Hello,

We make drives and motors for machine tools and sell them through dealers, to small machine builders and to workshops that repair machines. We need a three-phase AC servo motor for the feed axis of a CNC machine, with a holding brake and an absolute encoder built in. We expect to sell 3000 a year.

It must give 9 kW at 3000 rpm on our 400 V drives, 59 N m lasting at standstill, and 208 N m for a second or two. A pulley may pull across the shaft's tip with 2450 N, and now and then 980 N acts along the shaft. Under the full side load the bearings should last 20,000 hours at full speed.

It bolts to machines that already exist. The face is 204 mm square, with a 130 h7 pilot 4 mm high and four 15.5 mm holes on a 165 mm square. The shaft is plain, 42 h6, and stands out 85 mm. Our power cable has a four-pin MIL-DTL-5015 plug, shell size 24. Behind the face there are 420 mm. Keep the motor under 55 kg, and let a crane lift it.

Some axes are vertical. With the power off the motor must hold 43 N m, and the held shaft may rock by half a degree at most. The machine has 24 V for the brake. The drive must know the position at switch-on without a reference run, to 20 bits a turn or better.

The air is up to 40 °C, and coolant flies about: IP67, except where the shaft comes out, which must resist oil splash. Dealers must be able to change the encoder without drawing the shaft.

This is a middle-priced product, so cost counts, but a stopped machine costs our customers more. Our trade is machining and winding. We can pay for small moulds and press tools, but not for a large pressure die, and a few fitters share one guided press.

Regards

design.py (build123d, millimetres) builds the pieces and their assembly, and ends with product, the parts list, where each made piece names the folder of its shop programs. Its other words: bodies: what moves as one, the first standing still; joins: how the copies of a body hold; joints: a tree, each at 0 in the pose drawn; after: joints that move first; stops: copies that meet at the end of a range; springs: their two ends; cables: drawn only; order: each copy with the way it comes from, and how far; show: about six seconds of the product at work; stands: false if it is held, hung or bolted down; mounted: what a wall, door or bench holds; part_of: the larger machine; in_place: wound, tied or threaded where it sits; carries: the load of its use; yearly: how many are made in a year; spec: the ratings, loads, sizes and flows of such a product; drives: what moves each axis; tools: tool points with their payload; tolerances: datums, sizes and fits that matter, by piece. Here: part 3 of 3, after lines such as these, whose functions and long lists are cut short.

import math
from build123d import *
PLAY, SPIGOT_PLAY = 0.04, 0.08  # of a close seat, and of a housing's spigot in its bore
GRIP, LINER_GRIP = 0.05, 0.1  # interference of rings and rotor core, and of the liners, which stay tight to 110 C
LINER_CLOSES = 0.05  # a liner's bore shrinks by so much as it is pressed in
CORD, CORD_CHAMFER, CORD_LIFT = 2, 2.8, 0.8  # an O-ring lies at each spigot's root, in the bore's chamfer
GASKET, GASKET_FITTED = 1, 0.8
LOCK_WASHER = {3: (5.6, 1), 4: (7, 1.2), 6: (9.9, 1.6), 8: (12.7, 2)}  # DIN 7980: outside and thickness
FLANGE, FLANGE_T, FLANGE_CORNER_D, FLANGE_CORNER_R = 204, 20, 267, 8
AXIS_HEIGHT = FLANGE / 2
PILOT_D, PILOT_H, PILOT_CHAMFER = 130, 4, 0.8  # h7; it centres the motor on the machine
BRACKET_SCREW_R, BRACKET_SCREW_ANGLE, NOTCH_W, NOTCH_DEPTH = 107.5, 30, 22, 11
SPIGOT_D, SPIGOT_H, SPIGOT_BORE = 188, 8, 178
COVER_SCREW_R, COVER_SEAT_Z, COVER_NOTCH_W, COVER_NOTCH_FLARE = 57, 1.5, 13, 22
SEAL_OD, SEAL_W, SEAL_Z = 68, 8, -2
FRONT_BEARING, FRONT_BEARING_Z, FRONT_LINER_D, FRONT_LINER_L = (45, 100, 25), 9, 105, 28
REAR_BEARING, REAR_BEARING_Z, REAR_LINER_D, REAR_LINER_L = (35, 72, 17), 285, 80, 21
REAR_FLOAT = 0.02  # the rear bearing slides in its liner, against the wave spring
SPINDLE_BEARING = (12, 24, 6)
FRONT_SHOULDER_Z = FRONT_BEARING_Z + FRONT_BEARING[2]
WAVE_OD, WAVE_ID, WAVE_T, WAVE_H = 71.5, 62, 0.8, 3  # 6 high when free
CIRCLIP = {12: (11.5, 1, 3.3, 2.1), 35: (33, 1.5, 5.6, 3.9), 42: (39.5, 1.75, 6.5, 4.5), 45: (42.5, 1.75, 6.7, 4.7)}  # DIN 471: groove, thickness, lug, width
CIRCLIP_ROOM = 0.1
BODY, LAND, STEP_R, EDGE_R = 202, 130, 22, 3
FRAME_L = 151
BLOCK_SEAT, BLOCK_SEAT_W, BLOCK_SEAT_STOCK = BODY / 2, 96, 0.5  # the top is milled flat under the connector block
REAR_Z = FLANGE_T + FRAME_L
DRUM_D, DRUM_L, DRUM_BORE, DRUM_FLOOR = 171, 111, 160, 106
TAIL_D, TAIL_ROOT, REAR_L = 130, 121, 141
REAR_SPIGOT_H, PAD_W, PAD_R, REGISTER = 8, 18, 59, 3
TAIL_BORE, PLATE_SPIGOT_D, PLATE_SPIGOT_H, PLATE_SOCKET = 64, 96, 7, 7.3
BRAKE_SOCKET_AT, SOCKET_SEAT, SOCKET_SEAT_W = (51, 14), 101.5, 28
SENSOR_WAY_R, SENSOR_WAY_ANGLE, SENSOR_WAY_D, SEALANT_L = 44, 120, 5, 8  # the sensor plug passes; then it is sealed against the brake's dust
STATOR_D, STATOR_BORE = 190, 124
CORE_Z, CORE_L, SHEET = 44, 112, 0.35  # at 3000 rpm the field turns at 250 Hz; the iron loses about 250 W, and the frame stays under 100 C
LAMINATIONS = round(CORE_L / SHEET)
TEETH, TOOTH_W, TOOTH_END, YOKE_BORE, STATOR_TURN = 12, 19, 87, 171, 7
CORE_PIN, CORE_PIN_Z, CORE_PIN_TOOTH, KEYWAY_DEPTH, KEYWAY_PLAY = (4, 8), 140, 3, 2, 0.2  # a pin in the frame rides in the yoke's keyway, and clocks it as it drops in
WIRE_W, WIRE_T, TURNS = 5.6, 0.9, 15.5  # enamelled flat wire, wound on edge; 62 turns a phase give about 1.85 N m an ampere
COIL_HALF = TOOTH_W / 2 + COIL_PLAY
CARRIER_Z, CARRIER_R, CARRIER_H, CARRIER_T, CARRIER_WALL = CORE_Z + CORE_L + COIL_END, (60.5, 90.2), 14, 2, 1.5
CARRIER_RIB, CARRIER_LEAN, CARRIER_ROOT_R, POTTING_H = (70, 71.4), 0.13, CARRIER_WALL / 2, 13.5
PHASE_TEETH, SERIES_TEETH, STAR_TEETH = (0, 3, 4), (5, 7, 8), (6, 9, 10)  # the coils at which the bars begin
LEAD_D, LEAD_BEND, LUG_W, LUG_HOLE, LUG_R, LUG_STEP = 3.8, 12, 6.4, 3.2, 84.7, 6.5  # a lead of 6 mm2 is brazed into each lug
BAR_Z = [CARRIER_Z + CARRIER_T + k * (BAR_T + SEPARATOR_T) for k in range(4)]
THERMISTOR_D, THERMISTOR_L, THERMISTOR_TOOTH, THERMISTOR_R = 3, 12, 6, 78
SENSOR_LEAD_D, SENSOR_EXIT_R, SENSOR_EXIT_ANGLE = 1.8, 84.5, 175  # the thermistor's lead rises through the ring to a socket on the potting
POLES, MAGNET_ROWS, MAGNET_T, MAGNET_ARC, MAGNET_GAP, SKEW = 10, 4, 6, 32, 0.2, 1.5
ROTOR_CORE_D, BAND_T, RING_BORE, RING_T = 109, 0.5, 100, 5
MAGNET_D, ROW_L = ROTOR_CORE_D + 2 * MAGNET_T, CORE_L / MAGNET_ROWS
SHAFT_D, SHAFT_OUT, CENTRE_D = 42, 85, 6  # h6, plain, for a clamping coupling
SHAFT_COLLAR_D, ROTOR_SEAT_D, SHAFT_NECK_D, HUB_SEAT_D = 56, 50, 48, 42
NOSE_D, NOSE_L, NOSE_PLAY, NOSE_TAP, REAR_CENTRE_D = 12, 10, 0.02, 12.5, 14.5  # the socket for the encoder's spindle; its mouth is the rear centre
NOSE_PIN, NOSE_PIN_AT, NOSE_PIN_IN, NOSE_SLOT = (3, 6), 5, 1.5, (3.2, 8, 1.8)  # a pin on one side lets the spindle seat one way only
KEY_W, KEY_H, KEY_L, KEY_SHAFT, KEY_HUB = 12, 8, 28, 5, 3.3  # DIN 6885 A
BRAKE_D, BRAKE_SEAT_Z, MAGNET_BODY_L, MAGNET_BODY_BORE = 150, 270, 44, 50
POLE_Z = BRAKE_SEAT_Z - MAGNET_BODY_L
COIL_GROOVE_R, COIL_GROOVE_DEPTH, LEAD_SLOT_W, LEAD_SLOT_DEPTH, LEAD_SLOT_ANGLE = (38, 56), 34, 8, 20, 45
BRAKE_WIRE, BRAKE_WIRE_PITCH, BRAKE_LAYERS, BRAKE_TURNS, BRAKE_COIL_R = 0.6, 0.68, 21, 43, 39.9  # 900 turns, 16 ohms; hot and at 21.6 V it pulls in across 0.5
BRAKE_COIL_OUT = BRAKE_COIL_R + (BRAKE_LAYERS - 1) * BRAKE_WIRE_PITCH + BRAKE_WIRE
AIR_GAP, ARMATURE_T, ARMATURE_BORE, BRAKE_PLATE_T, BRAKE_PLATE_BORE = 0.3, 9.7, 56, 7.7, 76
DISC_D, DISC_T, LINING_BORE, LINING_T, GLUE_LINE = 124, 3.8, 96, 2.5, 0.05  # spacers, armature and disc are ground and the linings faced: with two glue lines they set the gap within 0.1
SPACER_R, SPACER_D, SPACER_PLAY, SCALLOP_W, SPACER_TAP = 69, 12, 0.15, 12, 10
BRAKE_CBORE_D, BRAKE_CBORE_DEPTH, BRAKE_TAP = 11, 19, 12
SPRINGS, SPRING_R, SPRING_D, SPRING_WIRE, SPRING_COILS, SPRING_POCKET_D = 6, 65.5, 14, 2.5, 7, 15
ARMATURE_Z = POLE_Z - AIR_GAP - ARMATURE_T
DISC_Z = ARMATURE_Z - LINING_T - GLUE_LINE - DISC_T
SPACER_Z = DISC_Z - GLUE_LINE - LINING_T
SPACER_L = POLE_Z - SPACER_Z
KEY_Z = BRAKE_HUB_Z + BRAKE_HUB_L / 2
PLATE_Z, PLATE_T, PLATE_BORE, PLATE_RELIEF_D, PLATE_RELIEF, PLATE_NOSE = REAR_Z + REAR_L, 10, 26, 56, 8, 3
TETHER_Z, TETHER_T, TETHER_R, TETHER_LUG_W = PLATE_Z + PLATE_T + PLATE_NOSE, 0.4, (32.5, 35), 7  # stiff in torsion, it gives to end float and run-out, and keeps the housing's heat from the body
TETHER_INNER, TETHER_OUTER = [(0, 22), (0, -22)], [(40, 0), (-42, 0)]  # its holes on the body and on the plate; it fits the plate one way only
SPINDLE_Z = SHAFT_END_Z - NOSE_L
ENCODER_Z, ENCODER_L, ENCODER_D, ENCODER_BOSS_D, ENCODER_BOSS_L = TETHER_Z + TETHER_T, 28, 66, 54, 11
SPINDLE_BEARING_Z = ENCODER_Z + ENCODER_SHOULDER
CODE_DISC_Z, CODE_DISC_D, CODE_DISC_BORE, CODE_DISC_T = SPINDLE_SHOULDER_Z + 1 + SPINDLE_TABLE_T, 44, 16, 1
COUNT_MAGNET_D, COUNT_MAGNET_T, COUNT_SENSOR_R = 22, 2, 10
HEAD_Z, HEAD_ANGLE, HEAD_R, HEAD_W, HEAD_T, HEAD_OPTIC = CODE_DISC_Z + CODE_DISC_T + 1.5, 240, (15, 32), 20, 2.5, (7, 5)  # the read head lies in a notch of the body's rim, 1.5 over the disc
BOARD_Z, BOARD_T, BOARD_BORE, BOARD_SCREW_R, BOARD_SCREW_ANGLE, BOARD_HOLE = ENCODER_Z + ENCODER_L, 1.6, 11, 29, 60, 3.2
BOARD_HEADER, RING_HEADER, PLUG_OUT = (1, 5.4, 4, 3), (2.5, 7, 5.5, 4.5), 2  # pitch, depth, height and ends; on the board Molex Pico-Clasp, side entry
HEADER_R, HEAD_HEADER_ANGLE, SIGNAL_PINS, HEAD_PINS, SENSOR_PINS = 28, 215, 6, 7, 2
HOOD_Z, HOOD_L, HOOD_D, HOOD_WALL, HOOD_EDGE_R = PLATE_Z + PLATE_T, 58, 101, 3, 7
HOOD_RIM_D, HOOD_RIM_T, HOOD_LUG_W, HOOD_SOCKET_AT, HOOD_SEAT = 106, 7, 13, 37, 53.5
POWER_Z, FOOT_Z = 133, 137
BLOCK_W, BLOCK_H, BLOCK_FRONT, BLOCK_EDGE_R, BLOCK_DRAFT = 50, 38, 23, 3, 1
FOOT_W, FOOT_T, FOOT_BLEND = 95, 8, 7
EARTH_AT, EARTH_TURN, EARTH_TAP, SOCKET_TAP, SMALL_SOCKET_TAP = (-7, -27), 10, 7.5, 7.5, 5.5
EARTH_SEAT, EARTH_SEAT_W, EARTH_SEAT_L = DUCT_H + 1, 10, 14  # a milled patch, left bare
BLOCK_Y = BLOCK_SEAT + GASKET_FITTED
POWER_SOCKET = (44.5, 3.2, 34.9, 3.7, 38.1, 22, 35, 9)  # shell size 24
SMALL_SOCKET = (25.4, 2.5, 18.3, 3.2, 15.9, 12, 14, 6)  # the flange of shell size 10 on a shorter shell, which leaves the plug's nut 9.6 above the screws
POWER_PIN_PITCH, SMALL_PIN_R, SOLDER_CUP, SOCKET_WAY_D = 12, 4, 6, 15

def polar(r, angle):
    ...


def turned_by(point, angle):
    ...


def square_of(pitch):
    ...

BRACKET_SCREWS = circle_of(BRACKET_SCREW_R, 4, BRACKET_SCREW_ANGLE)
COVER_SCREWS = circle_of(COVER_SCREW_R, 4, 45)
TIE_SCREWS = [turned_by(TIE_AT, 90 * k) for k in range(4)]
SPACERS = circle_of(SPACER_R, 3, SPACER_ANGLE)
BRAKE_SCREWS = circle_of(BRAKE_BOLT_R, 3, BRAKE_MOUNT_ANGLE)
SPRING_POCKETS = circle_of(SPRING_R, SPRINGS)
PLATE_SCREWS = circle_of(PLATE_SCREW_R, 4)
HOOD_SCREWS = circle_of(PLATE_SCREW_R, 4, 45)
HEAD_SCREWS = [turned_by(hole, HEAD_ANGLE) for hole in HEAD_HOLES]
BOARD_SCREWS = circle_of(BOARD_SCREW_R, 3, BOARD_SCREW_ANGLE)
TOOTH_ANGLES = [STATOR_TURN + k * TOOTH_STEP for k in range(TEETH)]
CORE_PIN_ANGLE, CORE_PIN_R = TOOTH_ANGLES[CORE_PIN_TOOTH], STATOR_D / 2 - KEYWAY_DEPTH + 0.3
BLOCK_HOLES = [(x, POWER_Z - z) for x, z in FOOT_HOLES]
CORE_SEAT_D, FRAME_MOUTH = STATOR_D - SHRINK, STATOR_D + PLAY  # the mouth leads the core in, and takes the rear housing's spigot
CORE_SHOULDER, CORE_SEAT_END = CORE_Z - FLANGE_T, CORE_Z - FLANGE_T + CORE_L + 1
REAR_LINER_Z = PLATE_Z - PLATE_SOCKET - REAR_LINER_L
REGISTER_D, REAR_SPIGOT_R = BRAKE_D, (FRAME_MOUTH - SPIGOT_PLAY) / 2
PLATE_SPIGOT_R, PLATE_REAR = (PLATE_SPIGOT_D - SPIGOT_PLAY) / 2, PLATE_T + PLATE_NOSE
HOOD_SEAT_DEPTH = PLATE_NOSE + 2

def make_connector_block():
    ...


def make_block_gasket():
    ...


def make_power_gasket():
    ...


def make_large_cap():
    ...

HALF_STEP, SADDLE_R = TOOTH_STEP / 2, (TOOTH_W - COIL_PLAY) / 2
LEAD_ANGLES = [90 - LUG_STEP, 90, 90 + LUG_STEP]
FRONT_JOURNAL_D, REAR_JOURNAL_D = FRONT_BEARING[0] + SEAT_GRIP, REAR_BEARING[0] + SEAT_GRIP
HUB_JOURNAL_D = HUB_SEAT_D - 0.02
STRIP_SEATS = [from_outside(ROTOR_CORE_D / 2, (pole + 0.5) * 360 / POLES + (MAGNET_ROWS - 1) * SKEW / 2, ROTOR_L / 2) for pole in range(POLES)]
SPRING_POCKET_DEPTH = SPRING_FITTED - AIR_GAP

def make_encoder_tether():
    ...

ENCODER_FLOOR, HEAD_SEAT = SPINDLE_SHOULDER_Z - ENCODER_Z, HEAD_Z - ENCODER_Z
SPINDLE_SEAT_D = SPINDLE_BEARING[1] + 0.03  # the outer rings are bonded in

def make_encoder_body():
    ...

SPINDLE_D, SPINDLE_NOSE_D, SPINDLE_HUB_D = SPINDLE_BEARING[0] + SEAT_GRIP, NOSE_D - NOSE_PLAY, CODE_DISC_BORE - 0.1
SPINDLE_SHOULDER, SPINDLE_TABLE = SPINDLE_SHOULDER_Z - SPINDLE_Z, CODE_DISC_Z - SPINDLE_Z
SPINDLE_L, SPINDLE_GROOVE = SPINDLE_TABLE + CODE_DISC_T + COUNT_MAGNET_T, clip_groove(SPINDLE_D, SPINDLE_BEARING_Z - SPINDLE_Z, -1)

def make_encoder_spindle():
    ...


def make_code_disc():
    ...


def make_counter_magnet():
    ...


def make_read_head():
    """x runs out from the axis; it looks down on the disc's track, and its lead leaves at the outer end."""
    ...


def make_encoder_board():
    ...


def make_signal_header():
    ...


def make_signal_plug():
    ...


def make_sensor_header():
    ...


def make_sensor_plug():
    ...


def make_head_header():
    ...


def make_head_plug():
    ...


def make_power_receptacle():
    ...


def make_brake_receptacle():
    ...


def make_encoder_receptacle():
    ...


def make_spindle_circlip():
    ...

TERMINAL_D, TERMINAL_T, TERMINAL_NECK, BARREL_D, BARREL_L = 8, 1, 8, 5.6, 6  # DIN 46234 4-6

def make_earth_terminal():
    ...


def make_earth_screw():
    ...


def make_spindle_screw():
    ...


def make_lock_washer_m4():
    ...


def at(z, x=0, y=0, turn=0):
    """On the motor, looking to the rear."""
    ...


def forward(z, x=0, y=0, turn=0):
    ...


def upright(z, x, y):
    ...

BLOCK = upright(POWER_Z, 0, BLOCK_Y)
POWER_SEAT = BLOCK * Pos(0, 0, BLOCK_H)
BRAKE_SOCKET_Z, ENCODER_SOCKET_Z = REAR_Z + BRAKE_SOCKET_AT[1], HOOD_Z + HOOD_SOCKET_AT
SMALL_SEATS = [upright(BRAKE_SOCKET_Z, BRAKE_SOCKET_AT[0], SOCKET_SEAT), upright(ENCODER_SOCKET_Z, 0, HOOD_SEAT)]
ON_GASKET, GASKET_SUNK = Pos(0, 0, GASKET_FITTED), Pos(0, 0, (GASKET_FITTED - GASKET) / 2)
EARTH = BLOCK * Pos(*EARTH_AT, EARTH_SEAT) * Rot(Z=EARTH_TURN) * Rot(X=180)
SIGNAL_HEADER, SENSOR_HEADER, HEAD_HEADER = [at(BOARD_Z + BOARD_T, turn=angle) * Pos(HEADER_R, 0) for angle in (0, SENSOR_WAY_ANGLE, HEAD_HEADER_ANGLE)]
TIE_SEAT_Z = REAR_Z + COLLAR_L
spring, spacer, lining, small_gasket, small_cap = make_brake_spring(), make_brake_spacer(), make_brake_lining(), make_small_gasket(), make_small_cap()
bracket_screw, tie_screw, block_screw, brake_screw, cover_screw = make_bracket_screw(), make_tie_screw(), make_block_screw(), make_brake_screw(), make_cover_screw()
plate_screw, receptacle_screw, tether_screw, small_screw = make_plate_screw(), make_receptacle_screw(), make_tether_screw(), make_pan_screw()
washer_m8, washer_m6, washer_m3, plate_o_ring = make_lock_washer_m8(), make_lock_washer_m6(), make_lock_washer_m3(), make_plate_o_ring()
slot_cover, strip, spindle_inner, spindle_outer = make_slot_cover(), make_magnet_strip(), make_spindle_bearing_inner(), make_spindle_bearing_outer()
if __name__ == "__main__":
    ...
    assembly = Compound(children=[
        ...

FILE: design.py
        *[at(SPACER_Z, *xy) * spacer for xy in SPACERS],  # Brake spacer
        *[at(POLE_Z - AIR_GAP, *xy) * spring for xy in SPRING_POCKETS],  # Brake spring
        at(TETHER_Z) * make_encoder_tether(),  # Encoder tether-1
        at(ENCODER_Z) * make_encoder_body(),  # Encoder body-1
        at(SPINDLE_Z) * make_encoder_spindle(),  # Encoder spindle-1
        *[at(SPINDLE_BEARING_Z + k * SPINDLE_BEARING[2]) * spindle_inner for k in range(2)],  # Spindle bearing inner
        *[at(SPINDLE_BEARING_Z + k * SPINDLE_BEARING[2]) * spindle_outer for k in range(2)],  # Spindle bearing outer
        forward(SPINDLE_BEARING_Z) * make_spindle_circlip(),  # Spindle circlip-1
        at(CODE_DISC_Z) * make_code_disc(),  # Encoder code disc-1
        at(CODE_DISC_Z + CODE_DISC_T) * make_counter_magnet(),  # Counter magnet-1
        at(HEAD_Z, turn=HEAD_ANGLE) * make_read_head(),  # Read head-1
        at(BOARD_Z) * make_encoder_board(),  # Encoder board-1
        SIGNAL_HEADER * make_signal_header(),  # Signal header-1
        SIGNAL_HEADER * make_signal_plug(),  # Signal plug-1
        SENSOR_HEADER * make_sensor_header(),  # Sensor header-1
        SENSOR_HEADER * make_sensor_plug(),  # Sensor plug-1
        HEAD_HEADER * make_head_header(),  # Head header-1
        HEAD_HEADER * make_head_plug(),  # Head plug-1
        upright(POWER_Z, 0, BLOCK_SEAT) * GASKET_SUNK * make_block_gasket(),  # Block gasket-1
        BLOCK * make_connector_block(),  # Connector block-1
        EARTH * make_earth_terminal(),  # Earth terminal-1
        EARTH * Pos(0, 0, TERMINAL_T) * make_lock_washer_m4(),  # Lock washer M4-1
        EARTH * Pos(0, 0, TERMINAL_T + LOCK_WASHER[4][1]) * make_earth_screw(),  # Earth screw-1
        POWER_SEAT * GASKET_SUNK * make_power_gasket(),  # Power gasket-1
        *[seat * GASKET_SUNK * small_gasket for seat in SMALL_SEATS],  # Small gasket
        POWER_SEAT * ON_GASKET * make_power_receptacle(),  # Power receptacle-1
        SMALL_SEATS[0] * ON_GASKET * make_brake_receptacle(),  # Brake receptacle-1
        SMALL_SEATS[1] * ON_GASKET * make_encoder_receptacle(),  # Encoder receptacle-1
        POWER_SEAT * ON_GASKET * Pos(0, 0, POWER_SOCKET[1] + POWER_SOCKET[5]) * make_large_cap(),  # Large cap-1
        *[seat * ON_GASKET * Pos(0, 0, SMALL_SOCKET[1] + SMALL_SOCKET[5]) * small_cap for seat in SMALL_SEATS],  # Small cap
        *[POWER_SEAT * ON_GASKET * Pos(*xy, POWER_SOCKET[1]) * washer_m3 for xy in square_of(POWER_SOCKET[2])],  # Lock washer M3
        *[POWER_SEAT * ON_GASKET * Pos(*xy, POWER_SOCKET[1] + LOCK_WASHER[3][1]) * receptacle_screw for xy in square_of(POWER_SOCKET[2])],  # Receptacle screw
        *[seat * ON_GASKET * Pos(*xy, SMALL_SOCKET[1]) * small_screw for seat in SMALL_SEATS for xy in square_of(SMALL_SOCKET[2])],  # Pan screw, thread lock
        *[forward(NOTCH_DEPTH, *xy) * washer_m8 for xy in BRACKET_SCREWS],  # Lock washer M8
        *[at(TIE_SEAT_Z, *xy) * washer_m8 for xy in TIE_SCREWS],  # Lock washer M8
        *[BLOCK * Pos(*xy, FOOT_T) * washer_m6 for xy in BLOCK_HOLES],  # Lock washer M6
        *[forward(NOTCH_DEPTH - LOCK_WASHER[8][1], *xy) * bracket_screw for xy in BRACKET_SCREWS],  # Bracket screw
        *[at(TIE_SEAT_Z + LOCK_WASHER[8][1], *xy) * tie_screw for xy in TIE_SCREWS],  # Tie screw
        *[BLOCK * Pos(*xy, FOOT_T + LOCK_WASHER[6][1]) * block_screw for xy in BLOCK_HOLES],  # Block screw
        *[forward(COVER_SEAT_Z, *xy) * cover_screw for xy in COVER_SCREWS],  # Cover screw, thread lock
        *[at(HOOD_Z + HOOD_RIM_T, *xy) * cover_screw for xy in HOOD_SCREWS],  # Cover screw, thread lock
        *[forward(SPACER_Z - BRAKE_PLATE_T, *xy) * brake_screw for xy in SPACERS],  # Brake screw, thread lock
        *[forward(POLE_Z + BRAKE_CBORE_DEPTH, *xy) * brake_screw for xy in BRAKE_SCREWS],  # Brake screw, thread lock
        *[at(HOOD_Z, *xy) * plate_screw for xy in PLATE_SCREWS],  # Plate screw, thread lock
        at(SPINDLE_Z + SPINDLE_L) * make_spindle_screw(),  # Spindle screw, thread lock-1
        *[forward(TETHER_Z, *xy) * tether_screw for xy in TETHER_INNER],  # Tether screw, thread lock
        *[at(ENCODER_Z, *xy) * tether_screw for xy in TETHER_OUTER],  # Tether screw, thread lock
        *[at(HEAD_Z + HEAD_T, *xy) * small_screw for xy in HEAD_SCREWS],  # Pan screw, thread lock
        *[at(BOARD_Z + BOARD_T, *xy) * small_screw for xy in BOARD_SCREWS],  # Pan screw, thread lock
    ])


# ---------------------------------------------------------------- Product

def copies(name, first, last=None):
    return [f"{name}-{k}" for k in (range(first, last + 1) if last else range(1, first + 1))]


def made(name, material, finish, **more):
    return {name: {"folder": name.lower().replace(" ", "_"), "material": material, "finish": finish, **more}}


def bought(name, what, material=None, finish=None, grams=None, **more):
    given = {"bought": what, "material": material, "finish": finish, "grams": grams, **more}
    return {name: {key: value for key, value in given.items() if value is not None}}


def bearing(name, number, size, grams, kind):
    what = "sealed ball bearing {}-2RZ {} x {} x {}, {}".format(number, *size, kind)  # non-contact seals, which keep shaft and encoder cool
    return bought(f"{name} inner", what, "bearing steel 100Cr6", "bright steel", 0.3 * grams) | bought(f"{name} outer", what, "bearing steel 100Cr6", "bright steel", 0.7 * grams)


def shaft_circlip(name, d, grams):
    return bought(name, f"shaft circlip DIN 471 {d} x {CIRCLIP[d][1]}, groove {CIRCLIP[d][0]} x {CIRCLIP[d][1] + CIRCLIP_ROOM:g}", "spring steel", "blackened spring steel", grams, flexible=True)


def spot(x, y, z):
    """A point of the motor, in the product's frame."""
    return [-x, z, AXIS_HEIGHT + y]


def heading(x, y, z):
    return [-x, z, y]


def lead(d, finish, *stops):
    """A cable on the fixed body, through (point, heading) pairs of the motor."""
    return {"d": d, "finish": finish, "through": [["stator", spot(*point), heading(*way)] for point, way in stops]}


def put(way, *names, travel=None):
    step = {"put": [name for item in names for name in ([item] if isinstance(item, str) else item)]}
    return step | ({"from": way} if way else {}) | ({"travel": travel} if travel else {})


def fit(d, z, size, **more):
    """The band of a diameter on a piece's axis."""
    return {"at": [d / 2, 0, z], "size": size, **more}


def level(d, z, place):
    """The band of a face across a piece's axis."""
    return {"at": [d / 2, 0, z], "place": place}


def outward(angle):
    return heading(*polar(1, angle), 0)


FRONT, REAR, ABOVE, BELOW = [0, -1, 0], [0, 1, 0], [0, 0, 1], [0, 0, -1]
BLACK, RED = "black paint", "#d8343c plastic"
TOOTH_STACK, YOKE_STACK = copies("Stator tooth lamination", LAMINATIONS), copies("Stator yoke lamination", LAMINATIONS)
COILS, MAGNETS, STRIPS = copies("Stator coil", TEETH), copies("Rotor magnet", POLES * MAGNET_ROWS), copies("Magnet strip", POLES)
PHASE_BARS, SERIES_BARS = [f"Phase bar {phase}-1" for phase in "UVW"], copies("Series bar", 3)
SHAFT_TIP = spot(0, 0, -SHAFT_OUT)


def round_at(r, angle, z, out=0, rear=0, along=0):
    """A stop of a cable, by radius and angle; it heads outward, to the rear and round the axis by so much."""
    return (*polar(r, angle), z), turned_by((out, along, rear), angle)


def cup_height(seat, socket):
    return seat + GASKET_FITTED - socket[7] - SOLDER_CUP


def power_cup(side, row):
    """The stop at a solder cup's mouth; row 1 is the rear one."""
    return (side * POWER_PIN_PITCH / 2, cup_height(BLOCK_Y + BLOCK_H, POWER_SOCKET), POWER_Z + row * POWER_PIN_PITCH / 2), (0, -1, 0)


def phase_lead(k, cup, finish, *bow):
    """From a solder cup, in a slack bow through the duct, down the window and round a quarter circle to the lug of its bar."""
    angle = LEAD_ANGLES[k]
    quarter = [round_at(LUG_R + LEAD_BEND * (1 - c), angle, REAR_Z - LEAD_BEND * s, out=-s, rear=c) for c, s in (polar(1, turn) for turn in (90, 45, 0))]
    return lead(LEAD_D, finish, power_cup(*cup), *bow, *quarter, round_at(LUG_R, angle, BAR_Z[k], rear=1))


def brake_lead(side, finish):
    """Out through the yoke's slot, forward past the armature, and up the bore; a loop at the wall lets the receptacle be lifted for soldering."""
    angle, x, cup = LEAD_SLOT_ANGLE - 1.2 * side, BRAKE_SOCKET_AT[0] + side * SMALL_PIN_R / 2, cup_height(SOCKET_SEAT, SMALL_SOCKET)
    wall, behind_ring = BRAKE_D / 2 + 5 + side, CARRIER_Z + CARRIER_H + 3
    return lead(1.6, finish, round_at(BRAKE_COIL_OUT, angle, POLE_Z + 15, out=1), round_at(BRAKE_D / 2 - 8, angle, POLE_Z + 13, out=1, rear=-0.4), round_at(BRAKE_D / 2 + 2.5, angle, POLE_Z, rear=-1),
                round_at(BRAKE_D / 2 + 2.5, angle, ARMATURE_Z - 1, rear=-1), round_at(wall, angle - 6, behind_ring + 16, rear=-0.3, along=-1), round_at(wall, angle - 11.5, behind_ring + 8, rear=-1),
                round_at(wall, angle - 6, behind_ring, along=1), ((x + 1.5, cup - 22, behind_ring), (-0.45, 1, 0)), ((x, cup - 12, behind_ring - 0.5), (0, 1, -0.3)), ((x, cup, BRAKE_SOCKET_Z), (0, 1, 0)))


THERMISTOR_AT = turned_by((THERMISTOR_R, -COIL_HALF - WIRE_W - THERMISTOR_D / 2), TOOTH_ANGLES[THERMISTOR_TOOTH])
BARREL_END, BARREL_WAY = polar(TERMINAL_NECK + BARREL_L, EARTH_TURN), polar(1, EARTH_TURN)
BARREL_MOUTH = (EARTH_AT[0] + BARREL_END[0], BLOCK_Y + EARTH_SEAT - BARREL_D / 2, POWER_Z - EARTH_AT[1] - BARREL_END[1]), (-BARREL_WAY[0], 0, BARREL_WAY[1])
PLUG_R, PLUG_Z = HEADER_R + BOARD_HEADER[1] / 2 + PLUG_OUT, BOARD_Z + BOARD_T + BOARD_HEADER[2] / 2
RING_PLUG, RING_PLUG_Z = turned_by((SENSOR_EXIT_R, -RING_HEADER[1] / 2 - PLUG_OUT), SENSOR_EXIT_ANGLE), CARRIER_Z + POTTING_H + RING_HEADER[2] / 2
LOOP_R, LOOP_Z, HEAD_LEAD_Z = 36, PLUG_Z + 9, HEAD_Z + HEAD_OPTIC[1] / 2
BESIDE_BRAKE, BEHIND_BRAKE = BRAKE_D / 2 + 1.8, (BRAKE_SEAT_Z + REAR_Z + DRUM_FLOOR) / 2

product = {
    "name": "CNC AC servo motor with holding brake and absolute encoder",
    "yearly": 3000,
    "part_of": "feed axis of a CNC machine tool",
    "stands": False,
    "mounted": ["Front bracket-1"],
    "pieces": {
        **made("Front bracket", "aluminium A356", "aluminium", inside=BLACK),  # painted black all over but for its turned faces
        **made("Front cover", "aluminium A356", "#8e8e8c paint"),
        **made("Frame", "aluminium 6063-T6", BLACK),
        **made("Rear housing", "aluminium A356", BLACK),
        **made("Connector block", "aluminium A356", BLACK),
        **made("Rear plate", "aluminium 6061-T6", BLACK),
        **made("Encoder cover", "aluminium A380", BLACK),
        **made("Front liner", "steel C45", "bright steel"),
        **made("Rear liner", "steel C45", "bright steel"),
        **made("Stator tooth lamination", "electrical steel M270-35A", "steel"),
        **made("Stator yoke lamination", "electrical steel M270-35A", "steel"),
        **made("Tooth insulator", "PBT-GF30 V0", "#e6d5ac plastic"),
        **made("Slot liner", "PET", "#efe6cf plastic"),  # aramid and polyester laminate, class F
        **made("Slot cover", "PET", "#efe6cf plastic"),  # the same laminate
        **made("Stator coil", "copper", "copper"),  # the wire comes enamelled, grade 2

        **made("Ring carrier", "PBT-GF30 V0", "#e6d5ac plastic"),
        **made("Coil link", "copper", "copper"),
        **made("Phase bar U", "copper", "copper"),
        **made("Phase bar V", "copper", "copper"),
        **made("Phase bar W", "copper", "copper"),
        **made("Series bar", "copper", "copper"),
        **made("Star bar", "copper", "copper"),
        **made("Ring separator", "PET", "#efe6cf plastic"),
        **made("Shaft", "steel C45", "bright steel"),
        **made("Rotor core", "steel C45", "steel"),
        **made("Magnet strip", "PBT-GF30", "black plastic"),
        **made("Balance ring", "stainless steel 303", "stainless steel"),
        **made("Brake yoke", "mild steel S235", "zinc steel"),
        **made("Coil cup", "PBT-GF30 V0", "black plastic"),
        **made("Brake armature", "mild steel S235", "steel"),
        **made("Brake plate", "mild steel S235", "steel"),
        **made("Brake spacer", "stainless steel 303", "stainless steel"),
        **made("Brake spring", "spring steel", "blackened spring steel"),
        **made("Brake disc", "stainless steel 430", "stainless steel"),
        **made("Brake lining", "bakelite", "#5a4634 plastic"),  # phenolic brake friction compound, friction 0.3 at least up to 200 C
        **made("Brake hub", "steel C45", "steel"),
        **made("Encoder tether", "stainless spring steel 301", "stainless steel", flexible=True),
        **made("Encoder body", "aluminium 6061-T6", "aluminium"),
        **made("Encoder spindle", "stainless steel 303", "stainless steel"),
        **made("Encoder board", "FR4", "green"),
        **made("Block gasket", "rubber NBR", "black rubber"),
        **made("Power gasket", "rubber NBR", "black rubber"),
        **made("Small gasket", "rubber NBR", "black rubber"),
        **made("Large cap", "LDPE", RED, flexible=True),
        **made("Small cap", "LDPE", RED, flexible=True),
        **bearing("Front bearing", 6309, FRONT_BEARING, 830, "C3"),  # C 55 kN: 23000 hours at 3000 rpm with 2450 N on the shaft's tip
        **bearing("Rear bearing", 6207, REAR_BEARING, 290, "C3"),
        **bearing("Spindle bearing", 6901, SPINDLE_BEARING, 11, "of a matched, preloaded pair"),
        **bought("Oil seal", f"rotary shaft seal {FRONT_BEARING[0]} x {SEAL_OD} x {SEAL_W}, type AS, nbr", "rubber", "black rubber", 32),
        **bought("Cover O-ring", f"ORING {FRONT_BEARING[1]}x{CORD}"),
        **bought("Bracket O-ring", f"ORING {SPIGOT_D}x{CORD}"),
        **bought("Housing O-ring", f"ORING {STATOR_D}x{CORD}"),
        **bought("Plate O-ring", f"ORING {PLATE_SPIGOT_D}x{CORD}"),
        **shaft_circlip("Front circlip", FRONT_BEARING[0], 7.2),
        **shaft_circlip("Hub circlip", HUB_SEAT_D, 6.5),
        **shaft_circlip("Rear circlip", REAR_BEARING[0], 4),
        **shaft_circlip("Spindle circlip", SPINDLE_BEARING[0], 0.5),
        **bought("Wave spring", f"wave spring washer for bearing 6207, {WAVE_OD} x {WAVE_ID} x {WAVE_T}, 150 N", "spring steel", "bright steel", 6.3),
        **bought("Hub key", f"parallel key DIN6885 A {KEY_W} x {KEY_H} x {KEY_L}, steel C45", "steel C45", "bright steel", 19),
        **bought("Core pin", "slotted spring pin ISO 8752 {} x {}, heavy duty".format(*CORE_PIN), "spring steel", "oiled spring steel", 0.5),
        **bought("Spindle pin", "slotted spring pin ISO 8752 {} x {}, heavy duty".format(*NOSE_PIN), "spring steel", "oiled spring steel", 0.2),
        **bought("Rotor magnet", f"neodymium arc magnet N45UH, R{MAGNET_D / 2:g} x R{ROTOR_CORE_D / 2:g} x 27.8, {MAGNET_ARC} deg, nickel plated", "neodymium", "nickel", 40),
        **bought("Rotor band", "aramid banding tape with epoxy, class H", "aramid fibre", "#d9cf8a plastic", 31),
        **bought("Brake coil", f"self-bonded brake coil 24 V 35 W, {BRAKE_LAYERS * BRAKE_TURNS} turns of {BRAKE_WIRE} enamelled copper, class F", "copper", "copper", 675),
        **bought("Coil potting", "epoxy potting resin, class F", "epoxy", "black plastic", 14),
        **bought("Ring potting", "epoxy potting resin, class F", "epoxy", "black plastic", 160),
        **bought("Sealant", "neutral silicone sealant, 200 C", "silicone", "grey rubber", 0.2),
        **bought("Thermistor", "NTC thermistor 10 k, for windings, 200 C, double sleeved for 4 kV", "plastic", "yellow plastic", 1),
        **bought("Encoder code disc", "glass code disc 44 x 16 x 1, reflective, absolute 22 bit", "glass", "chrome", 3.3),
        **bought("Read head", "reflective optical read head for the 44 code disc, absolute 22 bit, SPI, 5 V 30 mA, 115 C, with its seven-core lead", "PPS", "black plastic", 3),
        **bought("Counter magnet", f"neodymium ring {COUNT_MAGNET_D} x {CODE_DISC_BORE} x {COUNT_MAGNET_T}, N35SH, magnetised across its diameter", "neodymium", "nickel", 2.7),
        **{piece: entry for name, pins in (("Signal", SIGNAL_PINS), ("Head", HEAD_PINS), ("Sensor", SENSOR_PINS)) for piece, entry in (
            bought(f"{name} header", f"Molex Pico-Clasp header 202396-0{pins}07, {pins} pins, 1 A, 105 C", "PA46", "white plastic", 0.2)
            | bought(f"{name} plug", f"Molex Pico-Clasp plug 501330-0{pins}00, keyed, {pins} pins, 1 A, 105 C", "PBT", "white plastic", 0.1)).items()},
        **bought("Thermistor socket", "keyed connector, socket half, 2 pins, 1 A, 150 C", "PPS", "#c9b48a plastic", 0.4),
        **bought("Thermistor plug", "keyed connector, plug half, 2 pins, 1 A, 150 C", "PPS", "#c9b48a plastic", 0.2),
        **bought("Power receptacle", "circular connector MS3102A24-22P, 4 pins, 500 V, 46 A", "aluminium", "#1e2120 paint", 75),
        **bought("Brake receptacle", "circular connector, flange 25.4, 2 pins, 200 V, 10 A", "zinc", "#4a4c4c paint", 16),
        **bought("Encoder receptacle", "circular connector, flange 25.4, 10 pins, 200 V, 3 A", "zinc", "#4a4c4c paint", 16),
        **bought("Earth terminal", "crimp ring terminal M4, bare, 4-6 mm2", "copper", "tin", 1.4),
        **bought("Lock washer M8", "spring lock washer M8, DIN 7980, square section, 8.1 x 12.7 x 2", "spring steel", "zinc steel", 1),
        **bought("Lock washer M3", "spring lock washer M3, DIN 7980, square section, 3.1 x 5.6 x 1", "spring steel", "zinc steel", 0.1),
        **bought("Lock washer M4", "spring lock washer M4, DIN 7980, square section, 4.1 x 7 x 1.2", "spring steel", "zinc steel", 0.2),
        **bought("Lock washer M6", "spring lock washer M6, DIN 7980, square section, 6.1 x 9.9 x 1.6", "spring steel", "zinc steel", 0.5),
        # Tightened to 15 N m (M8), 7 (M6), 3 (M5), 2 (M4) and 0.7 (M3), which the aluminium bears
        **{name: {"bought": size, "finish": "nickel"} for name, size in (
            ("Bracket screw", "ISO4762 M8x25"), ("Tie screw", "ISO4762 M8x55"), ("Block screw", "ISO4762 M6x20"), ("Brake screw, thread lock", "ISO4762 M6x35"),
            ("Cover screw, thread lock", "ISO4762 M5x16"), ("Plate screw, thread lock", "ISO4762 M5x20"), ("Earth screw", "ISO4762 M4x8"),
            ("Tether screw, thread lock", "ISO4762 M3x6"), ("Receptacle screw", "ISO7045 M3x10"), ("Pan screw, thread lock", "ISO7045 M3x8"))},
        **bought("Spindle screw, thread lock", "ISO4762 M5x45 A4-70", "stainless steel 316", "stainless steel"),  # non-magnetic, so that it leads none of the brake's stray flux to the turn counter
    },
    "bodies": {
        "stator": ["Front bracket-1", "Frame-1"],
        "rotor": ["Shaft-1", "Rotor core-1", *copies("Balance ring", 2), *STRIPS, *MAGNETS, "Rotor band-1", "Front bearing inner-1", "Front circlip-1", "Rear bearing inner-1", "Rear circlip-1",
                  "Hub key-1", "Brake hub-1", "Hub circlip-1", "Brake disc-1", *copies("Brake lining", 2), "Spindle pin-1", "Encoder spindle-1", *copies("Spindle bearing inner", 2),
                  "Spindle circlip-1", "Encoder code disc-1", "Counter magnet-1", "Spindle screw, thread lock-1"],
        "armature": ["Brake armature-1"],
    },
    "joins": [
        ["Front liner-1", "Front bracket-1", "press"], ["Rear liner-1", "Rear housing-1", "press"], ["Oil seal-1", "Front cover-1", "press"],
        *[[a, b, "glue"] for stack in (TOOTH_STACK, YOKE_STACK) for a, b in zip(stack, stack[1:])],  # baked with bonding varnish
        *[[a, b, "glue"] for a, b in zip(TOOTH_STACK, YOKE_STACK)],  # the impregnating resin bonds teeth, insulation and coils
        *[[sheet, "Frame-1", "press"] for sheet in YOKE_STACK],  # shrunk on
        ["Core pin-1", "Frame-1", "press"], ["Spindle pin-1", "Shaft-1", "press"],
        *[[cap, TOOTH_STACK[0 if k < TEETH else -1], "glue"] for k, cap in enumerate(copies("Tooth insulator", 2 * TEETH))],
        *[[f"Tooth insulator-{k + end}", f"Stator coil-{k}", "glue"] for k in range(1, TEETH + 1) for end in (0, TEETH)],
        *[[strip, coil, "glue"] for name in ("Slot liner", "Slot cover") for strip, coil in zip(copies(name, TEETH), COILS)],
        ["Thermistor-1", COILS[THERMISTOR_TOOTH], "glue"],
        *[["Ring carrier-1", coil, "glue"] for coil in COILS],
        *[[f"Coil link-{k // 2 + 1}", coil, "crimp"] for k, coil in enumerate(COILS)],
        *[[bar, COILS[tooth], "crimp"] for bar, tooth in zip(PHASE_BARS, PHASE_TEETH)],
        *[[bar, COILS[(tooth + across) % TEETH], "crimp"] for bar, tooth in zip(SERIES_BARS, SERIES_TEETH) for across in (0, TEETH // 2)],
        *[["Star bar-1", COILS[tooth], "crimp"] for tooth in STAR_TEETH],
        *[["Ring potting-1", other, "glue"] for other in ("Ring carrier-1", *copies("Ring separator", 3), "Thermistor socket-1")], ["Sealant-1", "Rear plate-1", "glue"],
        ["Rotor core-1", "Shaft-1", "press"], *[[ring, other, how] for ring in copies("Balance ring", 2) for other, how in (("Rotor core-1", "press"), ("Rotor band-1", "glue"))],
        *[[strip, "Rotor core-1", "glue"] for strip in STRIPS], *[[magnet, other, "glue"] for magnet in MAGNETS for other in ("Rotor core-1", "Rotor band-1")],
        ["Front bearing inner-1", "Shaft-1", "press"], ["Rear bearing inner-1", "Shaft-1", "press"],  # the cover clamps the front outer ring; the rear one slides
        ["Coil cup-1", "Brake yoke-1", "glue"], ["Brake coil-1", "Coil cup-1", "glue"], ["Coil potting-1", "Coil cup-1", "glue"],
        *[[lining, "Brake disc-1", "glue"] for lining in copies("Brake lining", 2)],
        *[[f"Spindle bearing {ring}-{k}", seat, how] for k in (1, 2) for ring, seat, how in (("inner", "Encoder spindle-1", "press"), ("outer", "Encoder body-1", "glue"))],
        ["Encoder code disc-1", "Encoder spindle-1", "glue"], ["Counter magnet-1", "Encoder spindle-1", "glue"],
        *[join for name in ("Signal", "Head", "Sensor") for join in ([f"{name} header-1", "Encoder board-1", "solder"], [f"{name} plug-1", f"{name} header-1", "press"])],  # friction lugs hold the plugs
        ["Thermistor plug-1", "Thermistor socket-1", "press"],
        ["Large cap-1", "Power receptacle-1", "press"], ["Small cap-1", "Brake receptacle-1", "press"], ["Small cap-2", "Encoder receptacle-1", "press"],
    ],
    "joints": [
        {"name": "brake", "type": "slide", "on": "stator", "moves": "armature", "at": spot(0, 0, ARMATURE_Z), "axis": REAR, "range": [0, AIR_GAP]},  # the coil draws it, the springs return it
        {"name": "shaft", "type": "hinge", "on": "stator", "moves": "rotor", "at": spot(0, 0, FRONT_BEARING_Z), "axis": REAR, "after": {"brake": AIR_GAP}},
    ],
    "stops": [{"joint": "brake", "at": 0, "between": ["Brake armature-1", "Brake lining-2"]}, {"joint": "brake", "at": AIR_GAP, "between": ["Brake armature-1", "Brake yoke-1"]}],
    "springs": [{"copy": f"Brake spring-{k + 1}", "from": ["armature", spot(*xy, POLE_Z - AIR_GAP)], "to": ["stator", spot(*xy, POLE_Z + SPRING_POCKET_DEPTH)]} for k, xy in enumerate(SPRING_POCKETS)],
    "drives": [
        {"joint": "shaft", "by": ["Stator coil-1", "Rotor core-1"], "rated": 59, "peak": 208, "speed": 18000, "brake": True},  # 59 N m lasting at stall, 28.7 N m at 3000 rpm; the brake is rated 43 N m, less than the stall torque
    ],
    "tools": [{"on": "Shaft-1", "at": SHAFT_TIP, "payload_kg": 250}],
    # Drive, contactor, safe torque off and the emergency stop lie in the machine's cabinet; the leads end at the three receptacles.
    # Motor: 400 V class, three phases from the drive, 17 A rated and 32 A at stall; 86 A give 150 N m, and the full 208 N m takes 130 A for a second or two.
    # Leads U, V, W of 6 mm2, ETFE, 600 V, go to the phase bars, and earth to its own screw. The drive guards them against overcurrent.
    # Brake: 24 V, 1.4 A from the cabinet's brake relay; two leads of 0.5 mm2 to the coil. With no power it closes.
    # Encoder: 5 V, 0.15 A and the 3.6 V battery from the drive, one RS-485 pair and the shield; a six-core lead to the board's signal header.
    # Read head: 5 V, 3.3 V and SPI from the board's head header, on its own seven-core lead.
    # Thermistor: read by the encoder board; a twin lead to its socket on the connection ring, and another from there to the sensor header.
    "cables": [
        # All four are slack enough for the receptacle to stand 20 above the block while they are soldered
        phase_lead(0, (-1, 1), "red rubber", ((-8, 114, 147), (-0.1, -0.35, 1)), ((2, 109.5, 159), (1, -0.25, 0.1))),
        phase_lead(1, (-1, -1), "white rubber", ((6.5, 110, 138), (0.5, -0.05, 1)), ((6.5, 109.5, 149), (-0.45, -0.05, 1))),
        phase_lead(2, (1, 1), "blue rubber", ((12.5, 113.5, 145), (0.7, -0.4, 1)), ((3, 111, 163.5), (-1, 0.05, 0.05))),
        lead(LEAD_D, "#7fb02c rubber", power_cup(1, -1), ((9.5, 115, 132), (0.8, -0.7, 1)), ((16.5, 116, 144.5), (0.45, 0.75, 1)), BARREL_MOUTH),
        brake_lead(1, "yellow rubber"), brake_lead(-1, "yellow rubber"),
        lead(SENSOR_LEAD_D, "white rubber", ((*THERMISTOR_AT, CORE_Z + CORE_L), (0, 0, 1)), *[round_at(SENSOR_EXIT_R, SENSOR_EXIT_ANGLE, z, rear=1) for z in (CARRIER_Z - 1, CARRIER_Z + POTTING_H)]),
        # It is bonded along the rear housing's wall and floor before the brake goes in
        lead(SENSOR_LEAD_D, "white rubber", ((*RING_PLUG, RING_PLUG_Z), (*polar(1, SENSOR_EXIT_ANGLE - 90), 0)), round_at(SENSOR_EXIT_R, SENSOR_EXIT_ANGLE - 20, RING_PLUG_Z + 1, along=-1),
             round_at(SENSOR_EXIT_R - 1, SENSOR_WAY_ANGLE + 10, RING_PLUG_Z + 2, along=-1, rear=0.2), round_at(BESIDE_BRAKE + 2, SENSOR_WAY_ANGLE, DISC_Z - 6, out=-0.2, rear=1),
             round_at(BESIDE_BRAKE, SENSOR_WAY_ANGLE, POLE_Z, rear=1), round_at(BESIDE_BRAKE, SENSOR_WAY_ANGLE, BRAKE_SEAT_Z - 3, rear=1), round_at(BESIDE_BRAKE - 6.5, SENSOR_WAY_ANGLE, BEHIND_BRAKE, out=-1),
             round_at(SENSOR_WAY_R + 6.5, SENSOR_WAY_ANGLE, BEHIND_BRAKE - 0.5, out=-1), round_at(SENSOR_WAY_R, SENSOR_WAY_ANGLE, BEHIND_BRAKE + 6, rear=1), round_at(SENSOR_WAY_R, SENSOR_WAY_ANGLE, PLATE_Z, rear=1),
             round_at(SENSOR_WAY_R, SENSOR_WAY_ANGLE, ENCODER_Z + 4, rear=1), round_at(SENSOR_WAY_R, SENSOR_WAY_ANGLE, PLUG_Z - 11, rear=1), round_at(PLUG_R, SENSOR_WAY_ANGLE, PLUG_Z, out=-1)),
        lead(2, "grey rubber", round_at(HEAD_R[1], HEAD_ANGLE, HEAD_LEAD_Z, out=1), round_at(PLUG_R + 8, (HEAD_ANGLE + HEAD_HEADER_ANGLE) / 2, (HEAD_LEAD_Z + PLUG_Z) / 2, along=-1, rear=0.45),
             round_at(PLUG_R, HEAD_HEADER_ANGLE, PLUG_Z, out=-1)),
        # It takes the long way round, so that the cover can be drawn off and the plug reached
        lead(3, "grey rubber", round_at(PLUG_R, 0, PLUG_Z, out=1, along=-0.15), round_at(PLUG_R + 9.5, -18, PLUG_Z + 1, rear=0.15, along=-1), *[round_at(LOOP_R, angle, LOOP_Z, along=-1) for angle in (-75, -125, -175)],
             ((-20, 25, LOOP_Z - 2), (1, 0.25, -0.2)), ((0, cup_height(HOOD_SEAT, SMALL_SOCKET), ENCODER_SOCKET_Z), (0.15, 1, -0.2))),
    ],
    "order": [
        {"group": "yoke", "steps": [put(None, YOKE_STACK[0]), *[put(REAR, sheet, travel=5) for sheet in YOKE_STACK[1:]]]},
        {"group": "frame", "steps": [put(None, "Frame-1"), put(outward(CORE_PIN_ANGLE), "Core pin-1", travel=12), put(REAR, "@yoke", travel=FRAME_L - CORE_SHOULDER + 1)]},  # the yoke drops into the hot frame
        {"group": "stator", "steps": [
            put(None, TOOTH_STACK[0]), *[put(REAR, sheet, travel=5) for sheet in TOOTH_STACK[1:]],
            *[put(outward(angle + HALF_STEP), liner, travel=25) for angle, liner in zip(TOOTH_ANGLES, copies("Slot liner", TEETH))],
            put(FRONT, copies("Tooth insulator", TEETH), travel=10), put(REAR, copies("Tooth insulator", TEETH + 1, 2 * TEETH), travel=10),
            *[put(outward(angle), coil, travel=30) for angle, coil in zip(TOOTH_ANGLES, COILS)],
            put(outward(TOOTH_ANGLES[THERMISTOR_TOOTH]), "Thermistor-1", travel=20),
            *[put(outward(angle + HALF_STEP), cover, travel=8) for angle, cover in zip(TOOTH_ANGLES, copies("Slot cover", TEETH))],
            put(FRONT, "@frame", travel=FRAME_L),  # frame and yoke go over the wound teeth while still warm; then the winding is impregnated
            put(REAR, "Ring carrier-1", travel=20), put(REAR, copies("Coil link", TEETH // 2), travel=20),
            *[put(REAR, layer, travel=20) for k in range(3) for layer in ([PHASE_BARS[k], SERIES_BARS[k]], f"Ring separator-{k + 1}")], put(REAR, "Star bar-1", travel=20),
            # The phase leads come in through the window and are brazed into their lugs; the winding is tested at 1800 V when the resin has set
            {"put": ["Ring potting-1"], "in_place": "poured"}, put(REAR, "Thermistor socket-1", travel=10)]},
        {"group": "rotor", "steps": [
            put(None, "Shaft-1"), put(ABOVE, "Spindle pin-1", travel=10), put(REAR, "Rotor core-1", travel=290), put(FRONT, "Balance ring-1", travel=130),
            *[put(heading(*seat.z_dir), strip, travel=10) for seat, strip in zip(STRIP_SEATS, STRIPS)],
            *[put(outward(k // MAGNET_ROWS * 360 / POLES + k % MAGNET_ROWS * SKEW), magnet, travel=15) for k, magnet in enumerate(MAGNETS)],
            put(REAR, "Balance ring-2", travel=170), {"put": ["Rotor band-1"], "in_place": "wound"},
            # The magnets go on unmagnetised. The finished rotor is balanced to G2.5 by drilling its rings, and then magnetised
            put(ABOVE, "Hub key-1", travel=15), put(REAR, "Brake hub-1", travel=150), put(REAR, "Hub circlip-1", travel=120)]},
        {"group": "cover", "steps": [put(None, "Front cover-1"), put(FRONT, "Oil seal-1", travel=15), put(REAR, "Cover O-ring-1", travel=10)]},
        {"group": "disc", "steps": [put(None, "Brake disc-1"), put(FRONT, "Brake lining-1", travel=10), put(REAR, "Brake lining-2", travel=10)]},
        {"group": "brake", "steps": [  # the disc is centred on a plug as the springs take hold; gap and holding torque are measured before the brake is built in
            put(None, "Brake yoke-1"), put(FRONT, "Coil cup-1", travel=40), put(FRONT, "Brake coil-1", travel=40), {"put": ["Coil potting-1"], "in_place": "poured"},
            put(FRONT, copies("Brake spring", SPRINGS), travel=40), put(FRONT, copies("Brake spacer", 3), travel=10), put(FRONT, "Brake armature-1", travel=30),
            put(FRONT, "@disc", travel=20), put(FRONT, "Brake plate-1", travel=10), put(FRONT, copies("Brake screw, thread lock", 3), travel=40)]},
        {"group": "rear", "steps": [
            put(None, "Rear housing-1"), put(REAR, "Rear liner-1", travel=35), put(FRONT, "@brake", travel=115), put(FRONT, copies("Brake screw, thread lock", 4, 6), travel=120),
            put(ABOVE, "Small gasket-1", travel=10), put(ABOVE, "Brake receptacle-1", travel=20), put(ABOVE, copies("Pan screw, thread lock", 4), travel=25), put(FRONT, "Housing O-ring-1", travel=10),
            put(REAR, "Rear bearing outer-1", "Rear bearing inner-1", travel=35)]},
        {"group": "block", "steps": [put(None, "Connector block-1"), put(BELOW, "Earth terminal-1", travel=35), put(BELOW, "Lock washer M4-1", travel=35), put(BELOW, "Earth screw-1", travel=40)]},
        {"group": "body", "steps": [
            put(None, "@stator"), put(REAR, "@rear", travel=30), put(REAR, copies("Lock washer M8", 5, 8), travel=20), put(REAR, copies("Tie screw", 4), travel=60),
            {"put": ["Thermistor plug-1"], "path": [heading(*polar(8, SENSOR_EXIT_ANGLE - 90), 0), heading(*polar(-45, SENSOR_EXIT_ANGLE), 0), heading(0, 0, -180)]},  # through the stator's empty bore
            # The four leads come up through the block's well and the gasket, and are soldered into the receptacle above it
            put(ABOVE, "Block gasket-1", travel=10), put(ABOVE, "@block", travel=20), put(ABOVE, copies("Lock washer M6", 4), travel=15), put(ABOVE, copies("Block screw", 4), travel=30),
            put(ABOVE, "Power gasket-1", travel=10), put(ABOVE, "Power receptacle-1", travel=20), put(ABOVE, copies("Lock washer M3", 4), travel=30), put(ABOVE, copies("Receptacle screw", 4), travel=40)]},
        {"group": "spindle", "steps": [  # the disc is centred on its track under a microscope before its glue sets
            put(None, "Encoder spindle-1"), *[put(FRONT, f"Spindle bearing inner-{k}", f"Spindle bearing outer-{k}", travel=30) for k in (2, 1)], put(FRONT, "Spindle circlip-1", travel=20),
            put(REAR, "Encoder code disc-1", travel=10), put(REAR, "Counter magnet-1", travel=10)]},
        {"group": "board", "steps": [put(None, "Encoder board-1"), put(REAR, "Signal header-1", "Head header-1", "Sensor header-1", travel=10)]},
        {"group": "encoder", "steps": [
            put(None, "Encoder body-1"), put(REAR, "@spindle", travel=45), put(REAR, "Read head-1", travel=10), put(REAR, copies("Pan screw, thread lock", 9, 10), travel=15),
            put(REAR, "@board", travel=10), put(REAR, copies("Pan screw, thread lock", 11, 13), travel=15), put(outward(HEAD_HEADER_ANGLE), "Head plug-1", travel=10),
            put(FRONT, "Encoder tether-1", travel=15), put(FRONT, copies("Tether screw, thread lock", 2), travel=15)]},
        {"group": "hood", "steps": [put(None, "Encoder cover-1"), put(ABOVE, "Small gasket-2", travel=10), put(ABOVE, "Encoder receptacle-1", travel=20), put(ABOVE, copies("Pan screw, thread lock", 5, 8), travel=25)]},
        put(None, "Front bracket-1"), put(FRONT, "Front liner-1", travel=45), put(FRONT, "Front bearing outer-1", "Front bearing inner-1", travel=45),
        put(REAR, "@rotor", travel=130), put(FRONT, "Front circlip-1", travel=100), put(FRONT, "@cover", travel=100), put(FRONT, copies("Cover screw, thread lock", 4), travel=25),
        # The body comes down on the guided ram of a press. A mandrel, screwed into the shaft's socket, runs in the rear bearing and keeps the magnets off the bore;
        # with 24 V on the brake its disc finds the spline, and a sleeve then presses the bearing's inner ring home
        put(REAR, "Bracket O-ring-1", travel=310), put(REAR, "@body", travel=310),
        put(FRONT, copies("Lock washer M8", 4), travel=20), put(FRONT, copies("Bracket screw", 4), travel=40), put(REAR, "Rear circlip-1", travel=30), put(REAR, "Wave spring-1", travel=30),
        put(REAR, "Plate O-ring-1", travel=20), put(REAR, "Rear plate-1", travel=25), put(REAR, copies("Plate screw, thread lock", 4), travel=30), {"put": ["Sealant-1"], "in_place": "poured"},
        put(REAR, "@encoder", travel=20), put(REAR, "Spindle screw, thread lock-1", travel=60), put(REAR, copies("Tether screw, thread lock", 3, 4), travel=40),
        # The angle to the poles is stored before the cover goes on
        put(outward(0), "Signal plug-1", travel=10), put(outward(SENSOR_WAY_ANGLE), "Sensor plug-1", travel=10),
        put(REAR, "Plate O-ring-2", travel=55), put(REAR, "@hood", travel=65), put(REAR, copies("Cover screw, thread lock", 5, 8), travel=25),
        put(ABOVE, "Large cap-1", *copies("Small cap", 2), travel=25),
    ],
    "tolerances": {
        "Shaft": {"general": "ISO 2768-mK", "datums": [[SHAFT_COLLAR_D / 2 - 2, 0, FRONT_SHOULDER_Z], [FRONT_JOURNAL_D / 2, 0, FRONT_SHOULDER_Z - 5]], "features": [
            fit(SHAFT_D, -SHAFT_OUT / 2, "h6", position=0.03, ra=0.8), fit(FRONT_JOURNAL_D, FRONT_SHOULDER_Z - 5, "js5", ra=0.4), fit(REAR_JOURNAL_D, REAR_BEARING_Z + 5, "js5", ra=0.4),
            fit(ROTOR_SEAT_D + GRIP, CORE_Z + 10, "js5"), fit(HUB_JOURNAL_D, KEY_Z, "js6"), fit(NOSE_D, SPINDLE_Z + NOSE_L / 2, "H7", position=0.05), level(NOSE_D - 3, SPINDLE_Z, 0.1)]},
        "Front bracket": {"general": "ISO 2768-mK", "datums": [[0, PILOT_D / 2 + 10, 0], [0, PILOT_D / 2, -PILOT_H / 2]], "features": [
            fit(PILOT_D, -PILOT_H / 2, "h7"), fit(FRONT_LINER_D, FRONT_SHOULDER_Z - 5, "JS6", position=0.03), fit(SPIGOT_D - SPIGOT_PLAY, FLANGE_T + SPIGOT_H / 2, "js7", position=0.05),
            level(BODY - 6, FLANGE_T, 0.05), level(FRONT_BEARING[1] - 5, FRONT_SHOULDER_Z, 0.05)]},
        "Frame": {"general": "ISO 2768-mK", "datums": [[BODY / 2 - 2, 0, 0], [SPIGOT_D / 2, 0, SPIGOT_H]], "features": [
            fit(SPIGOT_D, SPIGOT_H, "JS7"), fit(CORE_SEAT_D, FRAME_L / 2, "JS6", position=0.03), fit(FRAME_MOUTH, FRAME_L - REAR_SPIGOT_H, "JS7", position=0.03), level(BODY - 3, FRAME_L, 0.1)]},
        "Rear housing": {"general": "ISO 2768-fK", "datums": [[0, BODY / 2 - 2, 0], [0, REAR_SPIGOT_R, -REAR_SPIGOT_H / 2]], "features": [
            fit(2 * REAR_SPIGOT_R, -REAR_SPIGOT_H / 2, "js7"), fit(REAR_LINER_D, REAR_LINER_Z - REAR_Z + 5, "JS6", position=0.05), fit(PLATE_SPIGOT_D, REAR_L - 5, "JS7"), level(TAIL_D - 24, REAR_L, 0.1)]},
        **{name: {"general": "ISO 2768-fK", "features": list(features)} for name, *features in (
            ("Front liner", fit(FRONT_LINER_D + LINER_GRIP, 10, "js6"), fit(FRONT_BEARING[1] + LINER_CLOSES, 10, "JS6")),
            ("Rear liner", fit(REAR_LINER_D + LINER_GRIP, 10, "js6"), fit(REAR_BEARING[1] + REAR_FLOAT + LINER_CLOSES, 10, "JS6")),
            ("Rotor core", fit(ROTOR_SEAT_D, 10, "JS6")), ("Brake hub", fit(HUB_SEAT_D, 10, "H7")),
            ("Stator yoke lamination", fit(STATOR_D, SHEET / 2, [-0.03, 0.15])),  # the blank grows as its die wears; the smallest is still gripped at 100 C, and the largest enters the hot frame with 0.29 of play
            ("Rear plate", fit(2 * PLATE_SPIGOT_R, -PLATE_SPIGOT_H / 2, "js7"), fit(2 * PLATE_SPIGOT_R, PLATE_T + 1, "js7")), ("Encoder cover", fit(PLATE_SPIGOT_D, HOOD_SEAT_DEPTH - 1, "JS7")),
            ("Encoder body", fit(SPINDLE_SEAT_D, ENCODER_FLOOR - 5, "JS7")), ("Encoder spindle", fit(SPINDLE_NOSE_D, NOSE_L / 2, "js5"), fit(SPINDLE_D, SPINDLE_SHOULDER - 5, "js5")))},
        # These four set the brake's gap
        **{name: {"general": "ISO 2768-mK", "datums": [[d / 2, 0, 0]], "features": [level(d, thickness, band)]} for name, d, thickness, band in (
            ("Brake spacer", SPACER_D - 3, SPACER_L, 0.01), ("Brake armature", DISC_D - 10, ARMATURE_T, 0.01), ("Brake disc", DISC_D - 10, DISC_T, 0.01), ("Brake lining", DISC_D - 10, LINING_T, 0.02))},
    },
    "show": [{"move": {"brake": AIR_GAP}, "seconds": 0.5}, {"move": {"shaft": 1080}, "seconds": 2.5}, {"move": {"shaft": 270}, "seconds": 1.5}, {"move": {"shaft": 0}, "seconds": 1}, {"move": {"brake": 0}, "seconds": 0.5}],
    "carries": [{"on": ["Shaft-1"], "newtons": 2450}, {"on": ["Shaft-1"], "newtons": 980, "way": REAR}],
    "spec": {"grams": 50000, "size": [FLANGE, SHAFT_OUT + HOOD_Z + HOOD_L, None], "volts": 400, "watts": 9000, "ip": 67, "rpm": 3000, "ambient": 90,
             "loads": [{"on": "Shaft-1", "newtons": 2450, "way": BELOW, "at": SHAFT_TIP}, {"joint": "shaft", "newton_metres": 208}]},
}
